We sell drives and cables for machine axes, and need a matching 400 W AC servo motor for builders of robots and packaging machines.
It replaces bought-in motors on existing machines, so its mounting and plugs are fixed.

1. Output: 400 W at 3,000 rpm. Torque 1.27 N m continuous and 4.5 N m peak; top speed 6,000 rpm. No holding brake.
2. Supply: our 230 V drive, giving 2.5 A continuous and 9.1 A peak per phase.
3. Mounting: 60 mm square face, 50 h7 pilot 3 mm high, four 4.5 mm holes on a 70 mm circle. M4 screws go in from the motor's side.
4. Shaft: 14 h6, 30 mm long from the mounting face, with a 5 x 5 x 20 key and an M5 end thread.
5. Shaft loads: 245 N across, 16.5 mm in front of the mounting face, together with 88 N along it, either way. Bearing life at least 15,000 hours at 3,000 rpm.
6. Room: at most 120 mm behind the mounting face, and 40 mm from the axis to the top, without plugs. At most 1.6 kg.
7. Duty: continuous in 40 C air, on an aluminium plate of 250 x 250 x 6 mm.
8. Position: absolute, turns included, also after being moved with the power off. No battery. Within 2 arcminutes. It gets 5 V and answers by RS-485.
9. Sealing: IP67 with plugs mated, except where the shaft leaves.
10. Plugs, both on top: power (three phases and earth) has two rows of four contacts, 3.1 mm apart, rows 6.3 mm apart, and four M2 screws on 20.7 x 14.2 mm. The encoder plug has six ways.
11. Volume: 50,000 a year, as a mid-priced product.
12. Our plant casts, moulds, stamps, machines, grinds, winds and assembles electronics. Suppliers cover forgings, extrusions, sintered parts, springs, magnets, bearings, seals, sensors and coatings.

# The design

The face is 60 mm square whatever I do, so torque has to come from length and from how hard the air gap works. 400 W at 314 rad/s is 1.27 N m. With a 34 mm bore and a 41.3 mm core, the gap shear is 1.27 / (2π x 0.017² x 0.0413) = 17 kPa continuous and 60 kPa at peak. That is reasonable for strong magnets, and leaves length for bearings and encoder.

**Iron, copper and magnets**

I choose ten poles and twelve teeth, with one coil on each tooth. Four poles would need a yoke about 2.5 times as thick. Mine is 2.4 mm behind the middle of a slot, so theirs would be 6 mm, and the slots are only about 7 mm deep. Half the copper would go. Single-tooth coils also keep the end turns short.

Each tooth carries 47 turns of 0.45 mm wire, and four coils in series make a phase. I estimate 0.58 N m/A cold and 0.54 warm. Warm, 2.5 A gives 0.54 x 2.5 = 1.35 N m before drag. At 9.1 A the same sum gives 4.9 N m, but the iron saturates and I expect only about 4.53. At 6,000 rpm the cold back EMF is 0.58 / √3 x 628 = 210 V between lines, just under the 230 V supply.

The rotor is 33.3 mm across, which leaves 0.35 mm of running clearance. Its 20 magnets sit on flats of two laminated packs. At 6,000 rpm each 3.95 g magnet pulls outward with 0.00395 x 628² x 0.0148 = 23 N. The bond carries that at only 0.13 MPa, and a glass-fibre wrap backs it up. The packs are identical; turning one over skews the magnets by 3 degrees, half a cogging period, without a second die.

**Getting 68 W to the plate**

Four coils of 0.56 ohm make 2.24 ohms, so copper loses 3 x 2.5² x 2.24 = 42 W cold and about 60 W hot. With iron and drag I plan for 68 W.

A body of resin alone would be cheap, and would form the power socket too. But the heat must travel about 31 mm from the core's middle to the front bracket. Through roughly 630 mm² of aluminium that costs 68 x 0.031 / (200 x 0.00063) = 17 K. Resin conducts about two hundred times worse, so that body loses.

I keep both materials. An aluminium 6063-T6 housing is shrunk onto the core with 0.08 mm of grip, and bakelite is transfer-moulded round the windings inside it. The resin fills the air round the coils, buries every live joint, and comes out through a window to form the power pad. The housing has one section along its whole length, with the tie screws' ways in it, so at this volume it is an extrusion, bored and milled. I considered casting it, but a casting needs draft in a bore 65 mm long.

The brackets have pockets, ribs and steps, so they are die-cast in A380 and turned where they fit. Four M3 tie screws clamp brackets and housing metal to metal, which also carries heat and earth. Separate short screws at each end would mean eight screws and threads in thin walls. The corners are cut back so that M4 heads reach the mounting holes from behind.

**Shaft and bearings**

The bearings' middles are 71.5 mm apart, and the side load acts 22 mm in front of the first. The rear bearing therefore sees 245 x 22 / 71.5 = 75 N and the front one 320 N. I use a 6003 in front and a 6001 behind.

Steel and aluminium grow differently, by about 0.06 mm over this span at 80 K. One outer ring must slide. I fix the rear one, because the encoder sits beside it and its gap must not move. A wave washer pushes the front ring rearward with 115 N, which keeps the rear ring on its shoulder. Hot, and with its room at the longest, it gives about 95 N against the 88 N outward pull, before any spread in its own force.

Inward thrust adds to the preload. At a high preload of 127 N, and with the factors for C3 clearance, the rear bearing's equivalent load is 0.46 x 75 + 1.38 x 215 = 331 N. With a 5.4 kN rating that gives (5,400 / 331)³ million turns, or about 24,000 hours. The front bearing lasts longer. The seals must be non-contact ones: rubbing seals would add heat beside the encoder.

The C45 shaft is cold-formed, turned, milled and ground. At the 14 mm shoulder the side load bends it with 245 x 13.2 N mm, or 12 MPa. At the rotor's middle it deflects about 0.002 mm, of the 0.35 mm available.

**Position without a battery**

A gear train could count turns with the power off, but it would wear at 6,000 rpm in a hot housing. I use a Wiegand coil, which makes its own pulse each time a small magnet on the shaft passes. An optical disc gives the angle within the turn. Its tracks run at 9 mm radius, so 0.003 mm off centre gives 0.003 / 9 rad, about 1.1 arcminutes. Machined fits alone won't hold that, so the disc is centred while the shaft turns, then bonded. A moulded frame sets the detector 1.5 mm from the disc. A drawn steel cup keeps stray fields off the turn counter.

**Plugs and seals**

There are no loose wires. Twenty-four pins join the coils to a ring-shaped board, and three stamped brass contacts run from it to the plug. Earth has its own contact, screwed straight to the housing. The encoder socket's nose plugs directly into a floating header on the encoder board. O-rings seal both bracket spigots, the cover and the encoder socket; the power socket is moulded in.

Bearings, magnets, seals, disc, detector, Wiegand coil, encoder socket and standard screws are bought.

**Putting it together**

The core is wound, dropped into the hot housing, connected, tested and moulded. The magnets would snatch the rotor sideways, so the shaft is held on an anvil post while the housing comes down a guide. The rear bracket goes on, then the encoder hub, while the shaft is still supported from below. The front bracket and tie screws follow, and only then is the shaft released. Disc, board, cover, encoder socket and key come after that. In service the encoder socket comes out with two screws and then the cover with four, but a new disc needs the centring rig. A failed winding means a new housing with its stator, which is the price of moulding it in.

**Check against the brief**

- 400 W, 1.27 N m continuous, 6,000 rpm: to be tested. On paper 2.5 A gives 1.35 N m before drag.
- 4.5 N m peak: estimated at 4.53, almost no margin; to be tested. It needs a field calculation first and, if short, a longer core with fewer turns.
- Supply: to be tested. The currents suffice on paper, but at top speed 210 V of back EMF leaves little of the 230 V for torque; how much must be worked out before release.
- Mounting and shaft: met, with a 60 mm face, 50 h7 pilot, 4.5 mm holes on 70 mm and a 14 h6 shaft reaching 30 mm.
- Shaft loads and 15,000 hours: not shown yet. Fatigue allows about 24,000 hours at the high preload, but the grease's life at the rear bearing's 105 C must come from its maker. Outward thrust has only some 7 N in hand at the low one; the washer needs a force tolerance, and more force if that eats the 7 N.
- Room: met, 105.5 of 120 mm behind the face and 35.5 of 40 mm to the top.
- Mass: met, at 1.4 of 1.6 kg.
- Continuous duty at 40 C: to be tested. I expect about 130 C in a class F winding, and up to 117 C at encoder parts rated for 125. That is the tightest heat margin, and no sensor watches the winding, so the drive must estimate its temperature; I still have to ask whether yours can. A hotter encoder would need a better path to the housing.
- Position kept without a battery, 5 V and RS-485: open. The turn counter with its rectifier, store and direction sensor, the controller, the regulator and the line driver aren't in the model yet; they must be chosen and fitted on the board, and their function is to be tested.
- 2 arcminutes: to be tested; centring uses about 1.1.
- IP67: to be tested. The shaft exit is open, as allowed.
- Plugs: met, with contacts 3.1 mm apart, rows 6.3 mm apart, M2 nuts on 20.7 x 14.2 mm and six encoder pins.
- Mid-priced at 50,000 a year: processes suit the volume; not costed, so the price stays open.

design.py (build123d, millimetres) builds the pieces and their assembly, and ends with product, the parts list, where each made piece names the folder of its shop programs. Part 1 of 2:

FILE: design.py
"""400 W AC servo motor: 60 mm flange, stator moulded into an aluminium housing, batteryless optical absolute encoder, no brake."""
import math
from functools import cache

from build123d import *


# Each piece is drawn with z along the shaft, pointing rearward, and y toward the sockets.
# Names that end in _Z are distances behind the mounting face.

# ---- Outline and mounting faces (IEC 60072 style: 50 h7 pilot, 4 x 4.5 on a 70 circle, 14 h6 shaft)
FLANGE, FLANGE_R, FLANGE_T, FLANGE_CHAMFER = 60, 4, 6, 0.5
BOLT_CIRCLE, BOLT_HOLE, BOLT_SINK = 70, 4.5, 5.6
PILOT_D, PILOT_H, OPENING_D = 49.99, 3, 22
RELIEF, RELIEF_R, RELIEF_DRAFT, LOBE_R = 20, 4.75, 1, 2  # corner reliefs clear the mounting screws
BODY_Z, REAR_Z, COVER_Z, END_Z = 9, 74, 78.5, 105.5
BODY_L, REAR_T, COVER_L = REAR_Z - BODY_Z, COVER_Z - REAR_Z, END_Z - COVER_Z
LEAD_IN = 0.3

# ---- Brackets
STOCK, CAST_DRAFT, CORE_DRAFT, CAST_R = 0.4, 2.5, 4.5, 0.8  # machining stock, outside and inside draft, corner radius
POCKET_RADII, POCKET_RIB, POCKET_DEPTH, POCKET_R = (20.5, 23.3), 7, 5, 0.6
SPIGOT_PLAY, SPIGOT_BORE, SPIGOT_H, REGISTER_DEPTH = 0.03, 51, 2.8, 3
SPIGOT_CORD, SPIGOT_GLAND, SPIGOT_LAND = 1, (1.3, 0.76), 0.7  # the O-ring in each spigot, its groove's width and depth, the land before it
SEAL_CORD, GLAND_W, GLAND_DEPTH = 1.5, 2, 1.2  # under the cover
FRONT_BOSS_D, FRONT_BOSS_Z, FRONT_WEB_Z = 40.5, 11, 4.5
LOBE_CORE_D, LOBE_CORE_DEPTH, TIE_LEAD_D, TIE_LEAD_DEPTH = 3.5, 7, 2.5, 6  # cores that thin the lobes
TIE_AT, TIE_HOLE, TIE_SEAT, TIE_L = (16.5, 26.5), 3.4, 2.5, 73
TIE_HEAD, TIE_KEY, TIE_SOCKET, TIE_ROLLED = (5.5, 3), 2.5, 1.6, 12  # head to ISO 4762
TIE_RIDGES, TIE_KNURL = 30, 0.08
TIE_THREAD, TIE_DRILLED = 6.3, 7.2
NOTCH_AT, NOTCH_R = (12, 22.5), 4  # room for a tie screw's head
DOWEL_POINT, DOWEL_D, DOWEL_L, DOWEL_OUT, DOWEL_SEAT, DOWEL_HOLE = (12.8, -27.9), 2, 6, 2, 1.98, 2.1  # one clocks each bracket on the housing
REAR_BOSS_D, REAR_BOSS_Z, REAR_BOSS_FOOT, REAR_BORE, REAR_WEB_Z = 36.08, 87.5, 82.5, 22, 77.5  # the shield grips this boss
REAR_POCKET_RADII, REAR_RIB, ENCODER_REGISTER, ENCODER_REGISTER_DEPTH, ENCODER_WELL_Z = (17, 22.8), 6.5, 26, 2, 83
DECK_D, DECK_Z, COVER_REGISTER = 46.6, 81, 47  # the cover's spigot
RIB_ANGLE, RETAINER_SCREW_R = 45, 20.3
RETAINER_ANGLES = (RIB_ANGLE + 90, RIB_ANGLE + 270)
FRAME_SCREW_R, FRAME_THREAD, FRAME_DRILLED = 15.3, 3.9, 4.9
COVER_KEY_W, COVER_KEY_R, COVER_KEY_PLAY = 3, 22, 0.5

# ---- Bearings 6003 and 6001, with non-contact seals, C3 clearance and grease for 150 C: bore, outside, width, the inner ring's outside, number of balls
FRONT_BEARING, FRONT_BEARING_Z = (17, 35, 10, 22.8, 10), 0.5
REAR_BEARING, REAR_BEARING_Z, BALL_D = (12, 28, 8, 17.1, 8), 73, 4.76
FRONT_SEAT, REAR_SEAT = 35.01, 28  # H7 where the ring slides; J7 where it lies between shoulder and retainer, held on the shoulder by the preload
WAVE_OD, WAVE_ID, WAVE_T, WAVE_HIGH, WAVE_PRESS = 34.6, 28, 0.5, 1.8, 0.2  # 3.25 high when free; the bearings' play and widths open its room to 2, where it gives 115 N
SHIM_OD, SHIM_ID, SHIM_T = 34.8, 28, 0.2
FRONT_FLOOR_Z = FRONT_BEARING_Z - WAVE_HIGH - SHIM_T
RETAINER_D, RETAINER_BORE, RETAINER_T, RETAINER_EAR = 34, 24, 1.5, 6
RETAINER_NIP = 0.14  # the outer ring stands this far out of its seat, so that the narrowest one is clamped too
SHOULDER_Z, RETAINER_SEAT_Z = REAR_BEARING_Z + REAR_BEARING[2], REAR_BEARING_Z + RETAINER_NIP
RETAINER_THREAD, RETAINER_DRILLED, FLAT_SCREW_HOLE, FLAT_SCREW_SINK = 4.4, 5.4, 2.2, 4.5  # for ISO 10642 M2

# ---- Stator: 12 teeth, 47 turns of 0.45 mm wire on each
# A coil side has 16.2 mm2 beside the needle's lane: 46 % copper, 59 % with grade 2 enamel.
# The pack is gauged in the die and cured under pressure to STACK_L +-0.2; thick strip or varnish costs a sheet or two, not height.
SHEET, SHEETS, ROTOR_SHEETS, TEETH, MIDDLE_Z = 0.35, 118, 128, 12, 40.2
STACK_L, ROTOR_L = SHEET * SHEETS, SHEET * ROTOR_SHEETS  # the magnets overhang the stator at both ends
STACK_Z, STACK_END_Z, ROTOR_Z, ROTOR_END_Z = (MIDDLE_Z + side * length / 2 for length in (STACK_L, ROTOR_L) for side in (-1, 1))
STATOR_D, STATOR_BORE, TOOTH_W, TIP_Y, BACK_Y, SLOT_GAP, SLOT_R = 57, 34, 4.8, 17.9, 25.2, 1.6, 0.5
HALF_PITCH = 180 / TEETH
# The liners stand out of the core, into rebates of the insulators: 2.3 of lap, 2.5 of creepage from wire to iron.
LINER_T, LINER_OUT, REBATE_H = 0.2, 2.3, 2.45
INSULATOR_D, CROWN_H, CROWN_R, LIP_H, POST_H, POST_W = 54.4, 2.9, 0.6, 4.7, 6.25, 10
PIN_D, PIN_HOLE, PIN_AT, PIN_DEPTH = 1, 0.91, (2.8, 26), 3
WIRE_D, WRAP_D, WRAP_H = 0.45, 1.9, 1
BOARD_T, PIN_PROUD = 1.2, 0.3
RING_Z, RING_D, RING_BORE, RING_HOLE, RING_TAB, RING_TAB_W = 68.4, 54.8, 37, 1.3, (-5.7, 31.1), 10
PIP_D, PIP_H = 1.6, RING_Z - STACK_END_Z
PIN_TIP_Z = RING_Z + BOARD_T + PIN_PROUD
MANDREL_DRAFT, BORE_LEAD_IN = 0.6, 0.6
INSULATOR_GATE, SHROUD_GATE, GATE_MARK = (3, 0.9), (2, 0.7), 0.12  # width and depth of the gates; what stays of them lies in the resin

# ---- Housing: it takes the core's heat to the flange, and earths every sheet and both brackets
# At 2.5 A, 68 W of loss and 40 C, on a 250 x 250 x 6 plate, the winding reaches about 130 C and the rear bracket 105 C.
CORE_GRIP = 0.08  # shrunk on at 200 C; 0.03 is left at 100 C
EXTRUDED_BORE, HOUSING_BORE, TIE_WAY, MOUTH = 55, STATOR_D - CORE_GRIP, 3.5, (0.25, 0.5)
CORE_STOP_D, CORE_STOP_L, CORE_STOP_RAMP = 56, 0.6, 1
TIP_ROOM = (3.5, 1.5)  # for the tips of the cover's screws
WINDOW_X, WINDOW_Z, WINDOW_R, WINDOW_FLOOR, LEDGE_Y = (-13.9, 6.5), 53, 3, 24.4, 27.8  # the pad is moulded through this window

# ---- Power socket, moulded into the body: U, V, W and earth, each a fork of two blades
PAD_X, PAD_Z, PAD_W, PAD_L, PAD_Y, PAD_R, PAD_BLEND = -7.25, 63.5, 25.5, 19, 32.5, 1.5, 0.8
SHROUD_W, SHROUD_L, SHROUD_Y, SHROUD_CHAMFER = 14.6, 13.6, 35.5, 0.8
WELL_W, WELL_L, WELL_KEY = 12.8, 4.3, 1.1
ROW_PITCH, BLADE_PITCH, BLADE_W, BLADE_T, BLADE_Y = 6.3, 3.1, 3.5, 0.5, 34.7
BRIDGE_Y, BRIDGE_H, TAIL_W, TAIL_HOLE = 29.4, 1.3, 0.8, 1.1
EARTH_X, EARTH_D, LUG_W, LUG_HOLE, LUG_R = -17, 2.5, 4.6, 2.7, 0.5  # the earth contact's own lug, screwed to the housing's bare ledge
NUT_PITCH, NUT_RIM, NUT_D, NUT_L = (20.7, 14.2), 2.6, 3, 3.5

# ---- Shaft and rotor
SHAFT_D, SHAFT_OUT, SHAFT_CHAMFER, SHAFT_FILLET, CENTRE_D = 13.995, 30, 0.5, 0.8, 9
STEP_Z = -PILOT_H - 0.3  # the shoulder stands proud, so that a hub drawn onto it clears the pilot
TIP_THREAD, TIP_DRILLED, STUB_CENTRE = 12.5, 15, 4
KEY_W, KEY_SEAT_W, KEY_L, KEY_DEPTH, KEY_Z, KEY_ANGLE = 5, 4.96, 20, 3, -16.5, -145  # DIN 6885 A in a P9 seat
JOURNAL_FIT, UNDERCUT = 0.005, (1.1, 0.2)  # k5 journals, each with a relief for the grinding wheel
COLLAR_D, CORE_SEAT, NECK_D = 21, 18.03, 15
STUB_D, STUB_TAPER, STUB_Z, STUB_THREAD, STUB_DRILLED = 9, 1 / 10, 85.5, 7.5, 9.5  # a taper, ground with the journals, centres the encoder's hub
POLES, SKEW, CORE_BORE, CORE_FLAT, CORE_RIB = 10, 3, 18, 13.2, 0.6
CORE_TAB_W, CORE_TAB_Y, CORE_KEYWAY_W, CORE_KEYWAY_Y, CORE_KEYWAY_Z = 2.95, 7.85, 3, 7.7, ROTOR_Z + 0.2
MAGNET_W, MAGNET_D, ROTOR_D, MAGNET_L = 7.8, 32.8, 33.3, ROTOR_L / 2 - 0.3  # each row has 0.3 of end play
BALANCE_D, BALANCE_BORE, BALANCE_T = 32, 17.95, 1.5

# ---- Encoder: reflective, and all of its parts rated to 125 C
HUB_Z, HUB_D, HUB_NOSE, HUB_SINK, HUB_FLOOR_Z, HUB_SCREW_Z = 81.5, 14, 7.8, 6, 85.9, 87.1
DISC_D, DISC_BORE, DISC_T, DISC_Z = 22, 8, 0.8, 87.8  # the bore's play is the travel for centring the tracks on the running shaft
COUNTER_D, COUNTER_T = 12, 1.5
FRAME_D, FRAME_BORE, FRAME_SPIGOT, FRAME_SPIGOT_H, FRAME_EAR, FRAME_HOLE = 27.6, 23.4, 25.9, 1.5, 4.2, 2.3
PEG_R, PEG_ANGLES, PEG_D, PEG_H, PEG_HOLE = 12.8, (160, 335), 1.45, 1.8, 1.5  # unevenly spaced, so that the board fits one way
ENCODER_BOARD_Z, ENCODER_BOARD_D, BOARD_SCREW_HOLE = 91, 35, 2.4
# Spigot, pegs, moulding and soldering put the detector within 0.25 of its place. It reads within 0.4, at a gap of 1.5 +-0.5.
TRACK_R, DETECTOR_ANGLE, DETECTOR = 9, 270, (4, 5, 0.9)
WIEGAND = (14, 5, 4)
HEADER, HEADER_Y, NOSE, NOSE_DEPTH, NOSE_PLAY, FUNNEL = (6.4, 3.2, 5), 16.8, (4.2, 1.6), 3, 0.05, 0.5  # the socket's nose plugs straight into the board's header
SHIELD_D, SHIELD_T, SHIELD_H, SHIELD_R, SHIELD_WINDOW, SHIELD_PEGS, SHIELD_PEG_D, SHIELD_HOLE = 37.6, 0.8, 20.5, 2.5, 7.5, 10, 3, 3.3
SHIELD_SLIT = (1.6, 5)  # four of them let the rim spring over the rear bracket's boss, which earths it

# ---- Cover, encoder socket and its shipping cap
BASE_T, BASE_INSET, CUP_D, CUP_R, CUP_WALL, MOULD_DRAFT = 7, 0.2, 47, 3, 2, 0.6
NOTCH_H, COVER_HOLE, SCREW_SEAT = 1.5, 3.4, (5.6, 0.7)
GROOVE_Z, GROOVE_W, GROOVE_L, GROOVE_DEPTH = 95.2, 2, 25, 0.8  # one in each side of the cup
ROOM_DEPTH, CORING_RADII, CORING_DEPTH, CEILING_Y = 3.7, (26.6, 28.4), 3.2, 19.6
SEAT_Y, SEAT_W, SEAT_END_Z, BAY_Z, BAY_W, BAY_FLARE = 24, 18.4, 103.4, 83, 13.4, 28
SOCKET_Z, SOCKET_FLANGE, SOCKET_R, TOWER, SOCKET_NUT_AT = 93.8, (17, 18.4, 2), 2.8, (6.4, 9.4, 4.7), (4.4, 7.3)
SOCKET_SCREW_AT, SOCKET_BOSS, SOCKET_BOSS_H, SOCKET_CORD, SOCKET_GLAND = (5.6, 6.6), 8, 3, 1, (10.8, 0.8)
CAP_T, CAP_FLANGE, CAP_R, CAP_PLAY, CAP_DRAFT, CAP_RIB, CAP_GRIP = 0.8, (17, 18), 3.5, 0.25, 3, 1, 0.15
CAP_LEAD_IN = (0.5, 0.9)  # at the mouth of each rib

# ---- Limits, as (under, over) on the size as drawn
SHAFT_LIMITS, PILOT_LIMITS, JOURNAL_LIMITS = (-0.006, 0.005), (-0.015, 0.01), (-0.004, 0.004)  # 14 h6, 50 h7, k5
STATOR_LIMITS, CORE_LIMITS, BALANCE_LIMITS, SHIELD_LIMITS = (-0.04, 0.045), (-0.045, 0.01), (-0.01, 0.045), (-0.04, 0.03)  # the stamped press fits
PRELOAD_LIMIT = 0.05  # each way, on the lengths that set the wave washer's room

# ---- Labels
LABEL, LABEL_Z, LABEL_R, LABEL_T = (22, 20), 40, 2, 0.1
RATING_LABEL = (44, 28)

UP, DOWN = (Align.CENTER, Align.CENTER, Align.MIN), (Align.CENTER, Align.CENTER, Align.MAX)
PITCH = {2: 0.4, 2.5: 0.45, 3: 0.5, 5: 0.8}  # ISO metric coarse
CAP_HEADS = {2: (3.8, 1.5), 2.5: (4.5, 2), 3: (5.5, 2.5)}  # ISO 4762: head and key
POINT, HSS_POINT = 140, 118  # drill points


def tan(angle):
    return math.tan(math.radians(angle))


def cos(angle):
    return math.cos(math.radians(angle))


def polar(r, angle):
    return (r * cos(angle), r * cos(angle - 90))


def turn(point, angle):
    return (point[0] * cos(angle) - point[1] * cos(angle - 90), point[0] * cos(angle - 90) + point[1] * cos(angle))


def level(z, down=False):
    """A plane across the shaft; with down, its normal points forward."""
    return Plane((0, 0, z), x_dir=(1, 0, 0), z_dir=(0, 0, -1 if down else 1))


def deck(y, x=0, z=0):
    """A plane parallel to the top face, with its normal upward."""
    return Plane((x, y, z), x_dir=(1, 0, 0), z_dir=(0, 1, 0))


QUARTERS = (0, 90, 180, 270)
TOOTH_ANGLES = [2 * HALF_PITCH * k for k in range(TEETH)]
BOLT_POINTS = [polar(BOLT_CIRCLE / 2, a + 45) for a in QUARTERS]
TIE_POINTS = [turn(TIE_AT, a) for a in QUARTERS]
COVER_POINTS = [turn((-TIE_AT[0], TIE_AT[1]), a) for a in QUARTERS]
PIN_POINTS = [turn((side * PIN_AT[0], PIN_AT[1]), a) for a in TOOTH_ANGLES for side in (1, -1)]
BLADE_XS = [PAD_X + BLADE_PITCH * (1.5 - k) for k in range(4)]  # U, V, W, earth
TAIL_POINTS = [(x, BRIDGE_Y + TAIL_W / 2) for x in BLADE_XS[:3]]
LUG_Y, LUG_REACH = LEDGE_Y - BRIDGE_Y, BLADE_XS[3] + BLADE_T / 2 - EARTH_X
NUT_POINTS = [(PAD_X + i * NUT_PITCH[0] / 2, PAD_Z + j * NUT_PITCH[1] / 2) for i in (-1, 1) for j in (-1, 1)]
RETAINER_POINTS = [polar(RETAINER_SCREW_R, a) for a in RETAINER_ANGLES]
FRAME_POINTS = [(FRAME_SCREW_R, 0), (-FRAME_SCREW_R, 0)]
PEG_POINTS = [polar(PEG_R, a) for a in PEG_ANGLES]


# ---------------------------------------------------------------- shared sketches and features
def half_section(*points):
    """A half section through (radius, z) points, to be revolved about z."""
    with BuildSketch(Plane.XZ) as sketch:
        Polygon(*points, align=None)
    return sketch.sketch


def near(items, *points):
    """Of these vertices or edges, the one nearest to each point."""
    return [items.sort_by_distance((*point, 0)[:3])[0] for point in points]


def outline(z, inset=0):
    """The square with four corner reliefs that body, brackets and cover share."""
    lobe = RELIEF - (FLANGE / 2 - RELIEF - RELIEF_R) * tan(RELIEF_DRAFT) - inset
    root, edge = RELIEF + RELIEF_R * tan(RELIEF_DRAFT) - inset, FLANGE / 2 - inset
    with BuildSketch(level(z)) as sketch:
        Polygon(*[turn(p, a) for a in QUARTERS for p in ((root, root), (lobe, edge), (-lobe, edge))], align=None)
        fillet(near(sketch.vertices(), *[turn((root, root), a) for a in QUARTERS]), RELIEF_R + inset)
        fillet(near(sketch.vertices(), *[turn((x, edge), a) for a in QUARTERS for x in (lobe, -lobe)]), LOBE_R - inset)
    return sketch.sketch


def notches(z, grow=0):
    """The four corners that are cut back for the heads of the tie screws."""
    with BuildSketch(level(z)) as sketch:
        with PolarLocations(0, 4):
            with Locations((NOTCH_AT[0] + RELIEF / 2, NOTCH_AT[1] + RELIEF / 2)):
                RectangleRounded(RELIEF + 2 * grow, RELIEF + 2 * grow, NOTCH_R + grow)
    return sketch.sketch


def arc_pockets(z, radii, rib, angle):
    """Four arcs between two radii, parted by two crossing ribs."""
    with BuildSketch(level(z)) as sketch:
        Circle(radii[1])
        Circle(radii[0], mode=Mode.SUBTRACT)
        for a in (angle, angle + 90):
            Rectangle(FLANGE, rib, rotation=a, mode=Mode.SUBTRACT)
    return sketch.sketch


def drafted(sketch, height, angle, mode=Mode.ADD):
    """Extrudes the sketch with its walls leaning inward by the draft angle, or outward if that is negative."""
    for face in sketch.faces():
        way = face.normal_at() * math.copysign(1, height)
        with BuildPart() as prism:
            extrude(face, amount=abs(height), dir=way)
            draft([f for f in prism.faces() if abs(f.normal_at().dot(way)) < 0.5], Plane(face.center(), z_dir=way), angle)
        add(prism.part, mode=mode)


def bore(points, z, way, d, depth, sink=0, pointed=False, point=POINT):
    """Holes from the face at z, rearward (way 1) or forward (-1), with a 90 degree countersink of that diameter."""
    mouth = [(sink / 2, 0), (d / 2, (sink - d) / 2)] if sink else [(d / 2, 0)]
    shape = [(0, 0), *mouth, (d / 2, depth), (0, depth + pointed * d / 2 / tan(point / 2))]
    with BuildPart() as tool:
        revolve(half_section(*[(r, way * h) for r, h in shape]), Axis.Z)
    with Locations(*[(x, y, z) for x, y in points]):
        add(tool.part, mode=Mode.SUBTRACT)


def tapped(points, z, way, d, thread, drilled=0):
    """Tapped holes, at their major diameter; a blind one runs on at its core size."""
    bore(points, z, way, d, thread, sink=d + 0.4)
    if drilled:
        bore(points, z, way, d - PITCH[d], drilled, pointed=True)


def cored(points, z, way, d, depth, draft):
    """Holes on tapered core pins, d across at the mouth."""
    with Locations(level(z, way < 0)):
        with Locations(*[(x, way * y) for x, y in points]):
            Cone(d / 2, d / 2 - depth * tan(draft), depth, align=UP, mode=Mode.SUBTRACT)


def cast_step(radius, foot, end):
    """A round step that stands on the face at foot, with draft and a fillet at its root."""
    root, under = (radius + abs(end - foot) * tan(CORE_DRAFT), foot), foot - math.copysign(0.5, end - foot)
    with BuildSketch(Plane.XZ, mode=Mode.PRIVATE) as step:
        Polygon((0, under), (root[0] + CAST_R, under), (root[0] + CAST_R, foot), root, (radius, end), (0, end), align=None)
        fillet(near(step.vertices(), root), CAST_R)
    revolve(step.sketch, Axis.Z)


def spigot_profile(face, way):
    """A bracket's spigot as (radius, z), from the joint face to its end, with the O-ring's groove."""
    r, (width, depth) = (HOUSING_BORE - SPIGOT_PLAY) / 2, SPIGOT_GLAND
    return [(radius, face + way * h) for radius, h in ((r, 0), (r, SPIGOT_LAND), (r - depth, SPIGOT_LAND), (r - depth, SPIGOT_LAND + width), (r, SPIGOT_LAND + width),
                                                       (r, SPIGOT_H - LEAD_IN), (r - LEAD_IN, SPIGOT_H))]


def ring(outer, inner, height):
    with BuildPart() as part:
        Cylinder(outer / 2, height, align=UP)
        Cylinder(inner / 2, height, align=UP, mode=Mode.SUBTRACT)
    return part.part


# ---------------------------------------------------------------- brackets
@cache
def front_casting():
    """The front bracket as it leaves the die, parted at the back of the flange. Origin: mounting face."""
    top, floor = BODY_Z + SPIGOT_H, FRONT_FLOOR_Z + STOCK
    seat, lean = FRONT_SEAT / 2 - 0.75 * STOCK, tan(CORE_DRAFT)
    with BuildPart() as part:
        with BuildSketch(level(FLANGE_T), mode=Mode.PRIVATE) as flange:
            RectangleRounded(FLANGE, FLANGE, FLANGE_R)
        drafted(flange.sketch, -FLANGE_T - STOCK, CAST_DRAFT)
        chamfer(part.faces().sort_by(Axis.Z)[0].edges(), FLANGE_CHAMFER + STOCK)
        # the neck blends into the flange's back in the four corner reliefs
        with BuildPart() as neck:
            drafted(outline(FLANGE_T), BODY_Z + STOCK - FLANGE_T, CAST_DRAFT + 0.5)
            with Locations((0, 0, FLANGE_T)):
                Box(2 * FLANGE, 2 * FLANGE, 1, align=DOWN)
            fillet(neck.faces().filter_by(Plane.XY).sort_by(Axis.Z)[1].inner_wires()[0].edges(), CAST_R)
            drafted(flange.sketch, BODY_Z + STOCK - FLANGE_T, CAST_DRAFT + 0.5, Mode.INTERSECT)
        # pilot and spigot
        cast_step(PILOT_D / 2 + STOCK, -STOCK, -PILOT_H)
        cast_step(HOUSING_BORE / 2 + 0.75 * STOCK, BODY_Z + STOCK, top)
        # the core: bearing room, the boss's end and the groove round the boss
        inner, outer = FRONT_BOSS_D / 2 + (FRONT_BOSS_Z - FRONT_WEB_Z) * lean, SPIGOT_BORE / 2 - (top - FRONT_WEB_Z) * lean
        with BuildSketch(Plane.XZ) as core:
            Polygon((0, -PILOT_H), (OPENING_D / 2 - STOCK - 0.2, -PILOT_H), (OPENING_D / 2 - STOCK, floor), (seat - (FRONT_BOSS_Z - floor) * tan(2.8), floor),
                    (seat, FRONT_BOSS_Z), (FRONT_BOSS_D / 2, FRONT_BOSS_Z), (inner, FRONT_WEB_Z), (outer, FRONT_WEB_Z), (SPIGOT_BORE / 2, top), (0, top), align=None)
            fillet(near(core.vertices(), (inner, FRONT_WEB_Z), (outer, FRONT_WEB_Z), (seat, floor)), CAST_R)
        revolve(axis=Axis.Z, mode=Mode.SUBTRACT)
        # four arc pockets in the pilot's face
        with BuildPart(mode=Mode.SUBTRACT) as pockets:
            drafted(arc_pockets(-PILOT_H, POCKET_RADII, POCKET_RIB, 45), POCKET_DEPTH, CORE_DRAFT)
            fillet(pockets.edges().filter_by(lambda edge: edge.center().Z > 0.1 - PILOT_H), POCKET_R)
        cored(BOLT_POINTS, -STOCK, 1, BOLT_HOLE - STOCK, FLANGE_T + STOCK, CORE_DRAFT)
        cored(COVER_POINTS, BODY_Z + STOCK, -1, LOBE_CORE_D, LOBE_CORE_DEPTH, CORE_DRAFT)
        cored(TIE_POINTS, BODY_Z + STOCK, -1, TIE_LEAD_D, TIE_LEAD_DEPTH, CORE_DRAFT)
    return part.part


def make_front_bracket():
    top, far = BODY_Z + SPIGOT_H, FLANGE
    pilot, seat, opening = PILOT_D / 2, FRONT_SEAT / 2, OPENING_D / 2
    with BuildPart() as part:
        add(front_casting())
        # turned: pilot and mounting face; spigot and joint face; bearing seat and shaft opening
        revolve(half_section((far, 0), (pilot, 0), (pilot, LEAD_IN - PILOT_H), (pilot - LEAD_IN, -PILOT_H), (far, -PILOT_H)), Axis.Z, mode=Mode.SUBTRACT)
        revolve(half_section((far, BODY_Z), *spigot_profile(BODY_Z, 1), (far, top)), Axis.Z, mode=Mode.SUBTRACT)
        revolve(half_section((0, -PILOT_H), (opening, -PILOT_H), (opening, FRONT_FLOOR_Z), (seat, FRONT_FLOOR_Z), (seat, FRONT_BOSS_Z - 0.5),
                             (seat + 0.5, FRONT_BOSS_Z), (0, FRONT_BOSS_Z)), Axis.Z, mode=Mode.SUBTRACT)
        bore(BOLT_POINTS, 0, 1, BOLT_HOLE, FLANGE_T, sink=BOLT_SINK)
        tapped(TIE_POINTS, BODY_Z, -1, 3, TIE_THREAD, TIE_DRILLED)
        bore([DOWEL_POINT], BODY_Z, -1, DOWEL_HOLE, DOWEL_OUT + 0.5, sink=DOWEL_HOLE + 0.4, pointed=True)
    return part.part


@cache
def rear_casting():
    """The rear bracket as it leaves the die, parted at its joint face. Origin: the face that meets the body."""
    nose, boss, web = RETAINER_SEAT_Z - REAR_Z, REAR_BOSS_Z - REAR_Z + STOCK, REAR_WEB_Z - REAR_Z
    top, shoulder, lip = DECK_Z - REAR_Z, SHOULDER_Z - REAR_Z - STOCK, -SPIGOT_H - STOCK
    seat, register, well = REAR_SEAT / 2 - STOCK, ENCODER_REGISTER / 2 - STOCK, ENCODER_WELL_Z - REAR_Z
    with BuildPart() as part:
        drafted(outline(-STOCK), REAR_T + 2 * STOCK, CAST_DRAFT)
        drafted(notches(TIE_SEAT), REAR_T - TIE_SEAT + STOCK, -CORE_DRAFT - 2, Mode.SUBTRACT)
        # spigot for the housing, deck for the cover, boss for the encoder and its shield
        cast_step(HOUSING_BORE / 2 + STOCK, -STOCK, lip)
        cast_step(DECK_D / 2 + STOCK, REAR_T + STOCK, top)
        cast_step(REAR_BOSS_D / 2 + STOCK, top, boss)
        with BuildSketch(Plane.XZ) as core:
            recess, corner = (SPIGOT_BORE / 2, nose - STOCK), (seat - (shoulder - nose) * tan(3.5), shoulder)
            floor = (register - (boss - well) * tan(CORE_DRAFT), well)
            Polygon((0, lip), (SPIGOT_BORE / 2 + 0.2, lip), recess, (seat, nose - STOCK), corner, (REAR_BORE / 2 - STOCK - 0.2, shoulder), (REAR_BORE / 2 - STOCK, well),
                    floor, (register, boss), (0, boss), align=None)
            fillet(near(core.vertices(), recess, corner, floor), POCKET_R)
        revolve(axis=Axis.Z, mode=Mode.SUBTRACT)
        # four pockets leave ribs, two of them for the retainer's screws
        with BuildPart(mode=Mode.SUBTRACT) as pockets:
            drafted(arc_pockets(nose - STOCK, REAR_POCKET_RADII, REAR_RIB, RIB_ANGLE), web - nose + STOCK, CORE_DRAFT)
            fillet(pockets.edges().filter_by(lambda edge: edge.center().Z > nose), 1.5 * CAST_R)
        # notch for the cover's key
        with BuildSketch(level(REAR_T + 0.8), mode=Mode.PRIVATE) as notch:
            with Locations((0, COVER_KEY_PLAY - COVER_KEY_R - 2)):
                RectangleRounded(COVER_KEY_W + COVER_KEY_PLAY, 4, 0.5)
        drafted(notch.sketch, top - REAR_T, -8, Mode.SUBTRACT)
    return part.part


def make_rear_bracket():
    nose, boss, foot, top, shoulder, well = (z - REAR_Z for z in (RETAINER_SEAT_Z, REAR_BOSS_Z, REAR_BOSS_FOOT, DECK_Z, SHOULDER_Z, ENCODER_WELL_Z))
    seat, deck_r, mouth, boss_r, register, far = REAR_SEAT / 2, DECK_D / 2, REAR_BORE / 2, REAR_BOSS_D / 2, ENCODER_REGISTER / 2, FLANGE
    with BuildPart() as part:
        add(rear_casting())
        # turned from the front: joint face, spigot, the retainer's face and the bearing seat
        revolve(half_section((far, 0), *spigot_profile(0, -1), (SPIGOT_BORE / 2 + 0.3, -SPIGOT_H), (SPIGOT_BORE / 2 + 0.3, nose), (seat + LEAD_IN, nose), (seat, nose + LEAD_IN),
                             (seat, shoulder), (mouth, shoulder), (mouth, well), (0, well), (0, -SPIGOT_H - 1), (far, -SPIGOT_H - 1)), Axis.Z, mode=Mode.SUBTRACT)
        # turned from the rear: the cover's face and spigot; the boss, its end and the encoder's register
        revolve(half_section((far, REAR_T), (deck_r, REAR_T), (deck_r, top - LEAD_IN), (deck_r - LEAD_IN, top), (far, top)), Axis.Z, mode=Mode.SUBTRACT)
        revolve(half_section((far, foot), (boss_r, foot), (boss_r, boss - 3 * LEAD_IN), (boss_r - 0.5, boss), (register + LEAD_IN, boss), (register, boss - LEAD_IN),
                             (register, boss - ENCODER_REGISTER_DEPTH), (0, boss - ENCODER_REGISTER_DEPTH), (0, boss + 1), (far, boss + 1)), Axis.Z, mode=Mode.SUBTRACT)
        bore(TIE_POINTS, 0, 1, TIE_HOLE, REAR_T)
        bore([DOWEL_POINT], 0, 1, DOWEL_HOLE, DOWEL_OUT + 0.5, sink=DOWEL_HOLE + 0.4, pointed=True)
        tapped(COVER_POINTS, REAR_T, -1, 3, REAR_T)
        tapped(FRAME_POINTS, boss, -1, 2, FRAME_THREAD, FRAME_DRILLED)
        tapped(RETAINER_POINTS, nose, 1, 2, RETAINER_THREAD, RETAINER_DRILLED)
    return part.part


def housing_section():
    """The extrusion: the outline, the bore with its stock, and a way for each tie screw."""
    with BuildSketch() as sketch:
        add(outline(0))
        Circle(EXTRUDED_BORE / 2, mode=Mode.SUBTRACT)
        with Locations(*TIE_POINTS):
            Circle(TIE_WAY / 2, mode=Mode.SUBTRACT)
    return sketch.sketch


def housing_bore():
    """The bore as (radius, z): one size for the core and both spigots, with a narrow land that the core stops on."""
    r, stop, shoulder = HOUSING_BORE / 2, CORE_STOP_D / 2, STACK_Z - BODY_Z
    return [(r + MOUTH[0], 0), (r, MOUTH[1]), (r, shoulder - CORE_STOP_L - CORE_STOP_RAMP), (stop, shoulder - CORE_STOP_L), (stop, shoulder), (r, shoulder),
            (r, BODY_L - MOUTH[1]), (r + MOUTH[0], BODY_L)]


@cache
def housing_room():
    """What is machined out of the housing: the bore, and the power socket's window and ledge, both open to the rear."""
    with BuildPart() as part:
        revolve(half_section((0, 0), *housing_bore(), (0, BODY_L)), Axis.Z)
        for y, left in ((WINDOW_FLOOR, WINDOW_X[0]), (LEDGE_Y, -FLANGE / 2)):
            with BuildSketch(deck(y, left, WINDOW_Z - BODY_Z)) as window:
                Rectangle(WINDOW_X[1] - left, REAR_Z - WINDOW_Z, align=(Align.MIN, Align.MAX))
                fillet(window.vertices().group_by(Axis.Y)[-1], WINDOW_R)
            extrude(amount=SHROUD_Y - y)
    return part.part


@cache
def make_housing():
    """Origin: the face that meets the front bracket. Bore, ends and ledge stay bare of paint."""
    with BuildPart() as part:
        extrude(housing_section(), amount=BODY_L)
        add(housing_room(), mode=Mode.SUBTRACT)
        with Locations(deck(LEDGE_Y, EARTH_X, PAD_Z - BODY_Z)):
            Cylinder(EARTH_D / 2, LEDGE_Y - RELIEF, align=DOWN, mode=Mode.SUBTRACT)
        for z, way in ((0, 1), (BODY_L, -1)):
            bore([DOWEL_POINT], z, way, DOWEL_SEAT, DOWEL_L - DOWEL_OUT + 1, sink=DOWEL_D + 0.4, pointed=True, point=HSS_POINT)
        bore(COVER_POINTS, BODY_L, -1, *TIP_ROOM, pointed=True, point=HSS_POINT)
    return part.part


def tie_profile(thread_d=3):
    """The tie screw's outside as (radius, z), from its tip. Origin: the underside of its head."""
    head, high = TIE_HEAD[0] / 2, TIE_HEAD[1]
    return [(0, -TIE_L), (1.15, -TIE_L), (thread_d / 2, LEAD_IN - TIE_L), (thread_d / 2, TIE_ROLLED - TIE_L), (1.5, TIE_ROLLED + 0.5 - TIE_L), (1.5, -0.15), (1.65, 0),
            (head - 0.15, 0), (head, 0.15), (head, high - LEAD_IN), (head - LEAD_IN, high), (0, high)]


def make_tie_screw():
    with BuildPart() as part:
        revolve(half_section(*tie_profile()), Axis.Z)
        with BuildSketch(level(TIE_HEAD[1])):
            RegularPolygon(TIE_KEY / 2, 6, major_radius=False)
        extrude(amount=-TIE_SOCKET, mode=Mode.SUBTRACT)
        with PolarLocations(TIE_HEAD[0] / 2 + 0.15 - TIE_KNURL, TIE_RIDGES):
            Cylinder(0.15, TIE_HEAD[1], align=UP, mode=Mode.SUBTRACT)
    return part.part


def retainer_outline():
    with BuildSketch() as sketch:
        Circle(RETAINER_D / 2)
        SlotCenterToCenter(2 * RETAINER_SCREW_R, RETAINER_EAR)
        fillet(sketch.vertices().filter_by(lambda v: abs(v.Y) > 1 and abs(v.X) < RETAINER_D / 2), 3)
    return sketch.sketch


def make_bearing_retainer():
    with BuildPart() as part:
        extrude(retainer_outline(), amount=RETAINER_T)
        bore([(0, 0)], 0, 1, RETAINER_BORE, RETAINER_T)
        bore([(RETAINER_SCREW_R, 0), (-RETAINER_SCREW_R, 0)], 0, 1, FLAT_SCREW_HOLE, RETAINER_T, sink=FLAT_SCREW_SINK)
    return part.part


# ---------------------------------------------------------------- stator
def slot_corners(inset):
    """One slot about the y axis, from tooth tip round to tooth tip, moved inward by inset."""
    flank, tip, back = TOOTH_W / 2 + inset, TIP_Y + inset, BACK_Y - inset
    lip = tip * tan(HALF_PITCH) - SLOT_GAP / 2 / cos(HALF_PITCH)
    left = [turn(p, HALF_PITCH) for p in ((lip, tip), (flank, tip), (flank, back))]
    return [*left, (0, back / cos(HALF_PITCH)), *[(-x, y) for x, y in left[::-1]]]


def slots():
    """The twelve slots with their openings to the bore."""
    points = [(-SLOT_GAP / 2, STATOR_BORE / 2 - 1), *slot_corners(0), (SLOT_GAP / 2, STATOR_BORE / 2 - 1)]
    with BuildSketch() as one:
        Polygon(*points[::-1], align=None)
        fillet(near(one.vertices(), *points[2:-2]), SLOT_R)
    with BuildSketch() as sketch:
        with PolarLocations(0, TEETH, HALF_PITCH):
            add(one.sketch)
    return sketch.sketch


def core_ring():
    with BuildSketch() as sketch:
        Circle(STATOR_D / 2)
        Circle(STATOR_BORE / 2, mode=Mode.SUBTRACT)
    return sketch.sketch


def make_stator_lamination():
    with BuildPart() as part:
        extrude(core_ring(), amount=SHEET)
        extrude(slots(), amount=SHEET, mode=Mode.SUBTRACT)
    return part.part


def make_slot_liner():
    outer, inner = slot_corners(0), slot_corners(LINER_T)
    with BuildPart() as part:
        with BuildSketch() as band:
            Polygon(*outer[::-1], *inner, align=None)
            fillet(near(band.vertices(), *outer[1:-1]), SLOT_R)
            fillet(near(band.vertices(), *inner[1:-1]), SLOT_R - LINER_T)
        extrude(amount=STACK_L + 2 * LINER_OUT)
    return part.part


@cache
def insulator_blank():
    """The end insulator without its rebates and pin holes. Origin: the face that lies on the core."""
    flank, tip, back = TOOTH_W / 2 + LINER_T, TIP_Y + LINER_T, BACK_Y - LINER_T
    with BuildPart() as tooth:
        # the crown that the wire runs over, and the post that takes its ends
        with BuildSketch(Plane.XZ.offset(-tip)) as crown:
            Rectangle(2 * flank, CROWN_H, align=(Align.CENTER, Align.MIN))
            fillet(crown.vertices().group_by(Axis.Y)[-1], CROWN_R)
        extrude(amount=tip - back)
        with BuildSketch():
            Circle(INSULATOR_D / 2)
            with Locations((0, back)):
                Rectangle(POST_W, POST_W, align=(Align.CENTER, Align.MIN), mode=Mode.INTERSECT)
        extrude(amount=POST_H)
    with BuildSketch() as tips:
        RegularPolygon(tip, TEETH, major_radius=False, rotation=HALF_PITCH)
        Circle(STATOR_BORE / 2 + 0.1, mode=Mode.SUBTRACT)
        with PolarLocations(tip, TEETH, HALF_PITCH):
            Rectangle(5, SLOT_GAP, mode=Mode.SUBTRACT)
    with BuildPart() as part:
        with BuildSketch():
            Circle(INSULATOR_D / 2)
            RegularPolygon(back, TEETH, major_radius=False, rotation=HALF_PITCH, mode=Mode.SUBTRACT)
        extrude(amount=CROWN_H)
        with PolarLocations(0, TEETH):
            add(tooth.part)
        extrude(tips.sketch, amount=LIP_H)
        # pips carry the board at the rear; at the front they are idle
        with Locations(level(POST_H)):
            with PolarLocations(PIN_AT[1], 4, 4 * HALF_PITCH):
                Cylinder(PIP_D / 2, PIP_H - POST_H, align=UP)
    return part.part


def make_end_insulator():
    with BuildPart() as part:
        add(insulator_blank())
        extrude(slots(), amount=REBATE_H, mode=Mode.SUBTRACT)
        bore(PIN_POINTS, POST_H, -1, PIN_HOLE, PIN_DEPTH)
    return part.part


@cache
def coil_blank():
    """The room that one tooth's winding fills, with its two ends wrapped round their pins. Origin: the core's front face."""
    flank, tip, back = TOOTH_W / 2 + LINER_T, TIP_Y + LINER_T, BACK_Y - LINER_T
    build = back * tan(HALF_PITCH) - SLOT_GAP / 2 / cos(HALF_PITCH) - flank
    with BuildPart() as part:
        with BuildSketch(deck(back, 0, STACK_L / 2), mode=Mode.PRIVATE) as outer:
            RectangleRounded(2 * (flank + build), STACK_L + 2 * (CROWN_H + build), CROWN_R + build)
        drafted(outer.sketch, tip - back, HALF_PITCH)
        for side in (1, -1):
            with BuildSketch(level(STACK_L + POST_H - WIRE_D)):
                with Locations((side * 1.2, back - 0.6)):
                    Circle(WIRE_D / 2)
            extrude(amount=WIRE_D)
            with BuildSketch(level(STACK_L + POST_H)):
                SlotCenterPoint((side * (PIN_AT[0] + 1.2) / 2, (PIN_AT[1] + back - 0.6) / 2), (side * PIN_AT[0], PIN_AT[1]), WIRE_D + 0.1)
            extrude(amount=WIRE_D)
            with Locations((side * PIN_AT[0], PIN_AT[1], STACK_L + POST_H)):
                Cylinder(WRAP_D / 2, WRAP_H, align=UP)
    return part.part


def make_coil():
    flank, tip, back = TOOTH_W / 2 + LINER_T, TIP_Y + LINER_T, BACK_Y - LINER_T
    with BuildPart() as part:
        add(coil_blank())
        with BuildSketch(Plane((0, back, STACK_L / 2), x_dir=(1, 0, 0), z_dir=(0, -1, 0))):
            RectangleRounded(2 * flank, STACK_L + 2 * CROWN_H, CROWN_R)
        extrude(amount=back - tip, mode=Mode.SUBTRACT)
        # the corners that lie in the liner's folds
        with Locations(*[(x, y, -CROWN_H) for x in (flank, -flank) for y in (tip, back)]):
            Cylinder(LINER_T * 0.7, STACK_L + 2 * CROWN_H - CROWN_R, align=UP, mode=Mode.SUBTRACT)
        bore([(PIN_AT[0], PIN_AT[1]), (-PIN_AT[0], PIN_AT[1])], STACK_L + POST_H, 1, PIN_D, WRAP_H)
    return part.part


def make_pin(d, length, align):
    with BuildPart() as part:
        Cylinder(d / 2, length, align=align)
        chamfer(part.edges().filter_by(GeomType.CIRCLE), 0.2)
    return part.part


def make_terminal_pin():
    return make_pin(PIN_D, PIN_TIP_Z - STACK_END_Z - POST_H + PIN_DEPTH, DOWN)


def make_dowel():
    """ISO 2338."""
    return make_pin(DOWEL_D, DOWEL_L, UP)


def ring_outline():
    """The connection board's edge: a ring with a tab under the power socket."""
    with BuildSketch() as sketch:
        Circle(RING_D / 2)
        with Locations((RING_TAB[0], RING_TAB[1] - 5)):
            RectangleRounded(RING_TAB_W, 10, 1)
        fillet([v for v in sketch.vertices() if abs(abs(v.X - RING_TAB[0]) - RING_TAB_W / 2) < 0.01 and abs(math.hypot(v.X, v.Y) - RING_D / 2) < 0.01], 1)
        Circle(RING_BORE / 2, mode=Mode.SUBTRACT)
    return sketch.sketch


def make_connection_board():
    with BuildPart() as part:
        extrude(ring_outline(), amount=BOARD_T)
        bore(PIN_POINTS, 0, 1, RING_HOLE, BOARD_T)
        bore(TAIL_POINTS, 0, 1, TAIL_HOLE, BOARD_T)
    return part.part


def fork_corners():
    """The two blades of a contact as (x, y, corner radius): x rearward from the socket's middle, y up from its bridge's underside."""
    outer, inner, top = (ROW_PITCH + BLADE_W) / 2, (ROW_PITCH - BLADE_W) / 2, BLADE_Y - BRIDGE_Y
    return [(outer, top, 0.4), (inner, top, 0.4), (inner, BRIDGE_H, 0.4), (-inner, BRIDGE_H, 0.4), (-inner, top, 0.4), (-outer, top, 0.4), (-outer, 0, 0.3)]


def contact_corners():
    """A phase's contact, with its tail for the board."""
    tail = PIN_TIP_Z - PAD_Z
    return [*fork_corners(), (tail, 0, 0.25), (tail, TAIL_W, 0.25), (fork_corners()[0][0], TAIL_W, 0)]


def earth_corners(end, radius):
    """The earth contact, with its stem running down to y = end."""
    return [*fork_corners(), (-LUG_W / 2, 0, 0.3), (-LUG_W / 2, end, radius), (LUG_W / 2, end, radius), (LUG_W / 2, 0, 0.3), (fork_corners()[0][0], 0, 0.3)]

def contact_blank(corners):
    with BuildSketch() as blank:
        Polygon(*[(x, y) for x, y, _ in corners], align=None)
        for x, y, r in corners:
            if r:
                fillet(near(blank.vertices(), (x, y)), r)
    return blank.sketch


@cache
def make_power_contact():
    with BuildPart() as part:
        extrude(contact_blank(contact_corners()), amount=BLADE_T)
    return part.part


@cache
def make_earth_contact():
    """One piece of metal from the blades to the housing: 2.3 mm2 in the lug, where a phase's tail has 0.4."""
    bend = LUG_R + BLADE_T
    with BuildPart() as part:
        extrude(contact_blank(earth_corners(LUG_Y + bend, 0)), amount=BLADE_T)
        with BuildSketch(Plane.YZ):
            with Locations((LUG_Y + bend, bend)):
                Circle(bend)
                Circle(LUG_R, mode=Mode.SUBTRACT)
                Rectangle(bend, bend, align=Align.MAX, mode=Mode.INTERSECT)
        extrude(amount=LUG_W / 2, both=True)
        with BuildSketch(deck(LUG_Y, 0, LUG_REACH)):
            Circle(LUG_W / 2)
            Rectangle(LUG_W, LUG_REACH - bend, align=(Align.CENTER, Align.MIN))
            Circle(LUG_HOLE / 2, mode=Mode.SUBTRACT)
        extrude(amount=BLADE_T)
    return part.part


@cache
def make_power_socket():
    """The shroud round the blades. Origin: the middle of its underside, which rests on the board's tab; y points forward."""
    high, floor = SHROUD_Y - RING_TAB[1], PAD_Y - RING_TAB[1]
    with BuildPart() as part:
        with BuildSketch(mode=Mode.PRIVATE) as shroud:
            Rectangle(SHROUD_W, SHROUD_L)
            chamfer(shroud.vertices().group_by(Axis.Y)[-1], SHROUD_CHAMFER)
        drafted(shroud.sketch, high, MOULD_DRAFT)
        with BuildSketch(level(high), mode=Mode.PRIVATE) as wells:
            with GridLocations(0, ROW_PITCH, 1, 2):
                Rectangle(WELL_W, WELL_L)
        drafted(wells.sketch, floor - high, MOULD_DRAFT, Mode.SUBTRACT)
        # the plug's key slots: into the middle wall, and through the rear one
        with BuildSketch(level(high)):
            for y, depth in (((ROW_PITCH - WELL_L) / 2, WELL_KEY), (-(ROW_PITCH + WELL_L) / 2, 2 * WELL_KEY)):
                with Locations((BLADE_PITCH, y), (-BLADE_PITCH, y)):
                    Rectangle(WELL_KEY, 2 * depth)
        extrude(amount=floor - high, mode=Mode.SUBTRACT)
        with GridLocations(BLADE_PITCH, ROW_PITCH, 4, 2):
            Box(BLADE_T, BLADE_W, floor, align=UP, mode=Mode.SUBTRACT)
    return part.part


@cache
def plug_nut_blank():
    with BuildPart() as part:
        revolve(half_section((0, 0), (NUT_RIM / 2, 0), (NUT_RIM / 2, -1), (NUT_D / 2, -1), (NUT_D / 2, -NUT_L), (0, -NUT_L)), Axis.Z)
    return part.part


def make_plug_nut():
    with BuildPart() as part:
        add(plug_nut_blank())
        bore([(0, 0)], 0, -1, 2, NUT_L - 0.5, sink=2.3)
    return part.part


# where the stator's pieces lie, from the mounting face
INSULATOR_PLACES = [Pos(0, 0, STACK_Z) * Rot(0, 180, 0), Pos(0, 0, STACK_END_Z)]
COIL_PLACES = [Pos(0, 0, STACK_Z) * Rot(0, 0, a) for a in TOOTH_ANGLES]
CONTACT_PLACES = [Plane((x + BLADE_T / 2, BRIDGE_Y, PAD_Z), x_dir=(0, 0, 1), z_dir=(-1, 0, 0)).location for x in BLADE_XS]
SHROUD_PLACE = deck(RING_TAB[1], PAD_X, PAD_Z).location
NUT_PLACES = [deck(PAD_Y, x, z).location for x, z in NUT_POINTS]
EARTH_SCREW_PLACE = deck(LEDGE_Y + BLADE_T, EARTH_X, PAD_Z).location


def socket_contacts():
    """U, V, W and earth, each in its place."""
    return [place * contact for place, contact in zip(CONTACT_PLACES, [*3 * [make_power_contact()], make_earth_contact()])]


@cache
def wound_stator():
    """All that stands in the housing when the body is moulded, in the body's coordinates. Its closed gaps stay free of resin."""
    reach = (BACK_Y - LINER_T) / cos(HALF_PITCH)
    side = reach - SLOT_GAP / 2 * tan(HALF_PITCH)
    with BuildSketch() as core:
        add(core_ring())
        with PolarLocations(0, TEETH, HALF_PITCH):  # the needle's gap between two coils
            Polygon((10, -SLOT_GAP / 2), (side, -SLOT_GAP / 2), (reach, 0), (side, SLOT_GAP / 2), (10, SLOT_GAP / 2), align=None, mode=Mode.SUBTRACT)
    shift = Pos(0, 0, -BODY_Z)
    with BuildPart() as part:
        extrude(Pos(0, 0, STACK_Z - BODY_Z) * core.sketch, amount=STACK_L)
        add([shift * place * insulator_blank() for place in INSULATOR_PLACES])
        with Locations(shift * INSULATOR_PLACES[0]):  # the crevice between the front insulator and the core's stop
            add(ring(STATOR_D, INSULATOR_D - 1, CORE_STOP_L + CORE_STOP_RAMP))
        add([shift * place * coil_blank() for place in COIL_PLACES])
        with Locations(*[(x, y, PIN_TIP_Z - BODY_Z) for x, y in PIN_POINTS]):
            Cylinder(PIN_D / 2, PIN_TIP_Z - STACK_END_Z - POST_H, align=DOWN)
        extrude(Pos(0, 0, RING_Z - BODY_Z) * ring_outline(), amount=BOARD_T)
        add([shift * contact for contact in socket_contacts()])
        with Locations(shift * EARTH_SCREW_PLACE):
            Cylinder(CAP_HEADS[EARTH_D][0] / 2, EARTH_D, align=UP)
            Cylinder(LUG_HOLE / 2, BLADE_T, align=DOWN)
        add(shift * SHROUD_PLACE * make_power_socket())
        # the moulded inserts bring their gate marks with them
        for place, rim, gate in [*((p, INSULATOR_D / 2, INSULATOR_GATE) for p in INSULATOR_PLACES), (SHROUD_PLACE, SHROUD_W / 2, SHROUD_GATE)]:
            with Locations(shift * place * Pos(rim + GATE_MARK, 0)):
                Box(0.5, *gate, align=(Align.MAX, Align.CENTER, Align.MIN))
        add([shift * place * plug_nut_blank() for place in NUT_PLACES])
    return part.part


@cache
def body_skin():
    """The resin before the stator's room is taken out: it fills the housing's bore and window, and forms the pad. Origin: as the housing's."""
    middle, mandrel = MIDDLE_Z - BODY_Z, STATOR_BORE / 2 + 0.02
    pad_z, foot = PAD_Z - BODY_Z, FLANGE / 2 - LOBE_R - 1
    lean = (foot - RELIEF - RELIEF_R) * tan(RELIEF_DRAFT)
    with BuildPart() as part:
        extrude(outline(0), amount=BODY_L)
        # the pad runs flush into the corner relief
        with BuildSketch(deck(foot, PAD_X, pad_z), mode=Mode.PRIVATE) as pad:
            RectangleRounded(PAD_W - 2 * lean, PAD_L, PAD_R)
        drafted(pad.sketch, PAD_Y - foot, RELIEF_DRAFT)
        with BuildSketch(Plane.YZ.offset(LOBE_R - RELIEF)):
            with Locations((FLANGE / 2, pad_z - PAD_L / 2 + 0.1)):
                Rectangle(PAD_BLEND, PAD_BLEND, align=(Align.MIN, Align.MAX))
            with Locations((FLANGE / 2 + PAD_BLEND, pad_z - PAD_L / 2 + 0.1 - PAD_BLEND)):
                Circle(PAD_BLEND, mode=Mode.SUBTRACT)
        extrude(amount=PAD_W - LOBE_R - PAD_R)
        add(housing_room(), mode=Mode.INTERSECT)
        # the two mandrels carry the registers on across the window, and give the bore its lead-ins
        for end, way, register in ((0, 1, housing_bore()[:2]), (BODY_L, -1, housing_bore()[:-3:-1])):
            floor = end + way * REGISTER_DEPTH
            mouth = mandrel + abs(floor - middle) * tan(MANDREL_DRAFT)
            revolve(half_section((0, end), *register, (register[1][0], floor), (mouth + BORE_LEAD_IN, floor), (mouth, floor + way * BORE_LEAD_IN),
                                 (mandrel, middle), (0, middle)), Axis.Z, mode=Mode.SUBTRACT)
    return part.part


def make_body():
    with BuildPart() as part:
        add(body_skin())
        add(wound_stator(), mode=Mode.SUBTRACT)
    return part.part


# ---------------------------------------------------------------- rotor
SHAFT_UNDERCUTS = [(FRONT_BEARING[0] - 2 * UNDERCUT[1], FRONT_BEARING_Z + FRONT_BEARING[2] - UNDERCUT[0]), (REAR_BEARING[0] - 2 * UNDERCUT[1], REAR_BEARING_Z)]


def stub_radius(z):
    return (STUB_D - (z - SHOULDER_Z) * STUB_TAPER) / 2


def shaft_profile():
    """The shaft's outside as (radius, z), from the tip; the fillet behind the output end is added to it."""
    out, front, rear = SHAFT_D / 2, (FRONT_BEARING[0] + JOURNAL_FIT) / 2, (REAR_BEARING[0] + JOURNAL_FIT) / 2
    collar, seat, neck = COLLAR_D / 2, CORE_SEAT / 2, NECK_D / 2
    collar_z, seat_z, seat_end, journal_end = FRONT_BEARING_Z + FRONT_BEARING[2], ROTOR_Z - BALANCE_T, ROTOR_END_Z + BALANCE_T + 0.2, SHOULDER_Z - 0.2
    return [(out - SHAFT_CHAMFER, -SHAFT_OUT), (out, SHAFT_CHAMFER - SHAFT_OUT), (out, STEP_Z), (front - LEAD_IN, STEP_Z), (front, STEP_Z + LEAD_IN),
            (front, collar_z), (collar - LEAD_IN, collar_z), (collar, collar_z + LEAD_IN), (collar, seat_z - LEAD_IN), (collar - LEAD_IN, seat_z), (seat, seat_z),
            (seat, seat_end), (neck, seat_end + 3), (neck, REAR_BEARING_Z - LEAD_IN), (neck - LEAD_IN, REAR_BEARING_Z), (rear, REAR_BEARING_Z),
            (rear, journal_end - LEAD_IN), (rear - LEAD_IN, journal_end), (stub_radius(journal_end), journal_end),
            (stub_radius(STUB_Z - LEAD_IN), STUB_Z - LEAD_IN), (stub_radius(STUB_Z) - LEAD_IN, STUB_Z)]


def make_shaft():
    """Origin: on the axis, in the plane of the mounting face."""
    with BuildPart() as part:
        with BuildSketch(Plane.XZ) as section:
            Polygon((0, -SHAFT_OUT), *shaft_profile(), (0, STUB_Z), align=None)
            fillet(near(section.vertices(), (SHAFT_D / 2, STEP_Z)), SHAFT_FILLET)
        revolve(axis=Axis.Z)
        for d, z in SHAFT_UNDERCUTS:
            revolve(half_section((d / 2, z), (d / 2 + 1, z), (d / 2 + 1, z + UNDERCUT[0]), (d / 2, z + UNDERCUT[0])), Axis.Z, mode=Mode.SUBTRACT)
        # 60 degree centres lead into both threads: M5 for the coupling, M3 for the encoder's hub
        for z, way, centre, d, thread, drilled in ((-SHAFT_OUT, 1, CENTRE_D, 5, TIP_THREAD, TIP_DRILLED), (STUB_Z, -1, STUB_CENTRE, 3, STUB_THREAD, STUB_DRILLED)):
            revolve(half_section((0, z), (centre / 2, z), (0, z + way * centre / 2 / tan(30))), Axis.Z, mode=Mode.SUBTRACT)
            bore([(0, 0)], z, way, d, thread)
            bore([(0, 0)], z, way, d - PITCH[d], drilled, pointed=True)
        with BuildSketch(deck(7 - KEY_DEPTH, 0, KEY_Z)):
            SlotOverall(KEY_L, KEY_SEAT_W, rotation=90)
        extrude(amount=KEY_DEPTH, mode=Mode.SUBTRACT)
        # the rotor packs' keyway runs out over the neck
        with BuildSketch(deck(CORE_KEYWAY_Y, 0, (CORE_KEYWAY_Z + REAR_BEARING_Z) / 2)):
            SlotCenterToCenter(REAR_BEARING_Z - CORE_KEYWAY_Z, CORE_KEYWAY_W, rotation=90)
        extrude(amount=KEY_DEPTH, mode=Mode.SUBTRACT)
    return part.part


def make_key():
    with BuildPart() as part:
        with BuildSketch():
            SlotOverall(KEY_L, KEY_W)
        extrude(amount=KEY_W)
        chamfer(part.faces().sort_by(Axis.Z)[0].edges() + part.faces().sort_by(Axis.Z)[-1].edges(), 0.3)
    return part.part


def rotor_corners():
    """The rotor lamination's edge: ten flats for the magnets, with a low rib between each two.
    They stand half the skew off the bore's tab, so the second pack, turned over, makes the whole skew."""
    half, rib = MAGNET_W / 2 + 0.05, CORE_FLAT + CORE_RIB
    return [turn(p, 360 / POLES * k - SKEW / 2) for k in range(POLES) for p in ((half, rib), (half, CORE_FLAT), (-half, CORE_FLAT), (-half, rib))]


def rotor_bore():
    with BuildSketch() as sketch:
        Circle(CORE_BORE / 2)
        with Locations((0, CORE_TAB_Y)):
            RectangleRounded(CORE_TAB_W, CORE_TAB_W, 0.2, align=(Align.CENTER, Align.MIN), mode=Mode.SUBTRACT)
    return sketch.sketch


def make_rotor_lamination():
    with BuildPart() as part:
        with BuildSketch():
            Polygon(*rotor_corners(), align=None)
        extrude(amount=SHEET)
        extrude(rotor_bore(), amount=SHEET, mode=Mode.SUBTRACT)
    return part.part


def make_magnet():
    """Origin: the middle of its flat back, at one end."""
    with BuildPart() as part:
        with BuildSketch():
            Rectangle(MAGNET_W, MAGNET_D, align=(Align.CENTER, Align.MIN))
            with Locations((0, -CORE_FLAT)):
                Circle(MAGNET_D / 2, mode=Mode.INTERSECT)
        extrude(amount=MAGNET_L)
    return part.part


def make_magnet_wrap():
    return ring(ROTOR_D, MAGNET_D, ROTOR_L)


def make_balance_ring():
    return ring(BALANCE_D, BALANCE_BORE, BALANCE_T)


def make_inner_ring(bearing):
    d, outside, width, shoulder, _ = bearing
    with BuildPart() as part:
        revolve(half_section((d / 2 + 0.3, 0), (shoulder / 2, 0), (shoulder / 2, width), (d / 2 + 0.3, width), (d / 2, width - 0.3), (d / 2, 0.3)), Axis.Z)
        with Locations((0, 0, width / 2)):
            Torus((d + outside) / 4, BALL_D / 2 + 0.02, mode=Mode.SUBTRACT)
    return part.part


def make_outer_ring(bearing):
    """The outer ring with balls, cage and two rubber seals, which lie a little below the faces."""
    bore_d, d, width, shoulder, balls = bearing
    lip, land, track, seal = shoulder / 2 + 0.1, (d + bore_d - shoulder) / 2, (d + bore_d) / 4, width / 2 - BALL_D / 2 - 0.3
    with BuildPart() as part:
        revolve(half_section((lip, 0.3), (land + 0.6, 0.3), (land + 0.6, 0), (d / 2 - 0.3, 0), (d / 2, 0.3), (d / 2, width - 0.3), (d / 2 - 0.3, width), (land + 0.6, width),
                             (land + 0.6, width - 0.3), (lip, width - 0.3), (lip, width - seal), (land, width - seal), (land, seal), (lip, seal)), Axis.Z)
        with Locations((0, 0, width / 2)):
            Torus(track, BALL_D / 2 - 0.3, mode=Mode.SUBTRACT)
            with PolarLocations(track, balls, 10):
                Sphere(BALL_D / 2, rotation=(0, 90, 0))
        revolve(half_section((track - 1, width / 2 - 0.4), (track + 1, width / 2 - 0.4), (track + 1, width / 2 + 0.4), (track - 1, width / 2 + 0.4)), Axis.Z)
    return part.part


def make_wave_washer():
    wave = (WAVE_HIGH + WAVE_PRESS - WAVE_T) / 2
    rims = [Edge.make_spline([(*polar(d / 2, a), wave + wave * cos(3 * a)) for a in range(0, 360, 10)], periodic=True) for d in (WAVE_ID, WAVE_OD)]
    with BuildPart() as part:
        extrude(Face.make_surface_from_curves(*rims), amount=WAVE_T, dir=(0, 0, 1))
    return part.part


def make_shim():
    return ring(SHIM_OD, SHIM_ID, SHIM_T)


# ---------------------------------------------------------------- encoder
def hub_profiles():
    """The hub's outside and inside as (radius, z), from the mouth of its taper."""
    seat, top = DISC_Z - HUB_Z, DISC_Z + DISC_T + COUNTER_T - HUB_Z
    floor, screw = HUB_FLOOR_Z - HUB_Z, HUB_SCREW_Z - HUB_Z
    outside = [(HUB_D / 2 - 0.2, 0), (HUB_D / 2, 0.2), (HUB_D / 2, seat), (HUB_NOSE / 2, seat), (HUB_NOSE / 2, top - LEAD_IN), (HUB_NOSE / 2 - LEAD_IN, top)]
    inside = [(stub_radius(HUB_Z) + LEAD_IN, 0), (stub_radius(HUB_Z + LEAD_IN), LEAD_IN), (stub_radius(HUB_FLOOR_Z), floor), (TIE_HOLE / 2, floor), (TIE_HOLE / 2, screw),
              (HUB_SINK / 2, screw), (HUB_SINK / 2, top)]
    return outside, inside


def make_encoder_hub():
    outside, inside = hub_profiles()
    with BuildPart() as part:
        revolve(half_section(*outside, *inside[::-1]), Axis.Z)
    return part.part


def make_code_disc():
    return ring(DISC_D, DISC_BORE, DISC_T)


def make_counter_magnet():
    return ring(COUNTER_D, DISC_BORE, COUNTER_T)
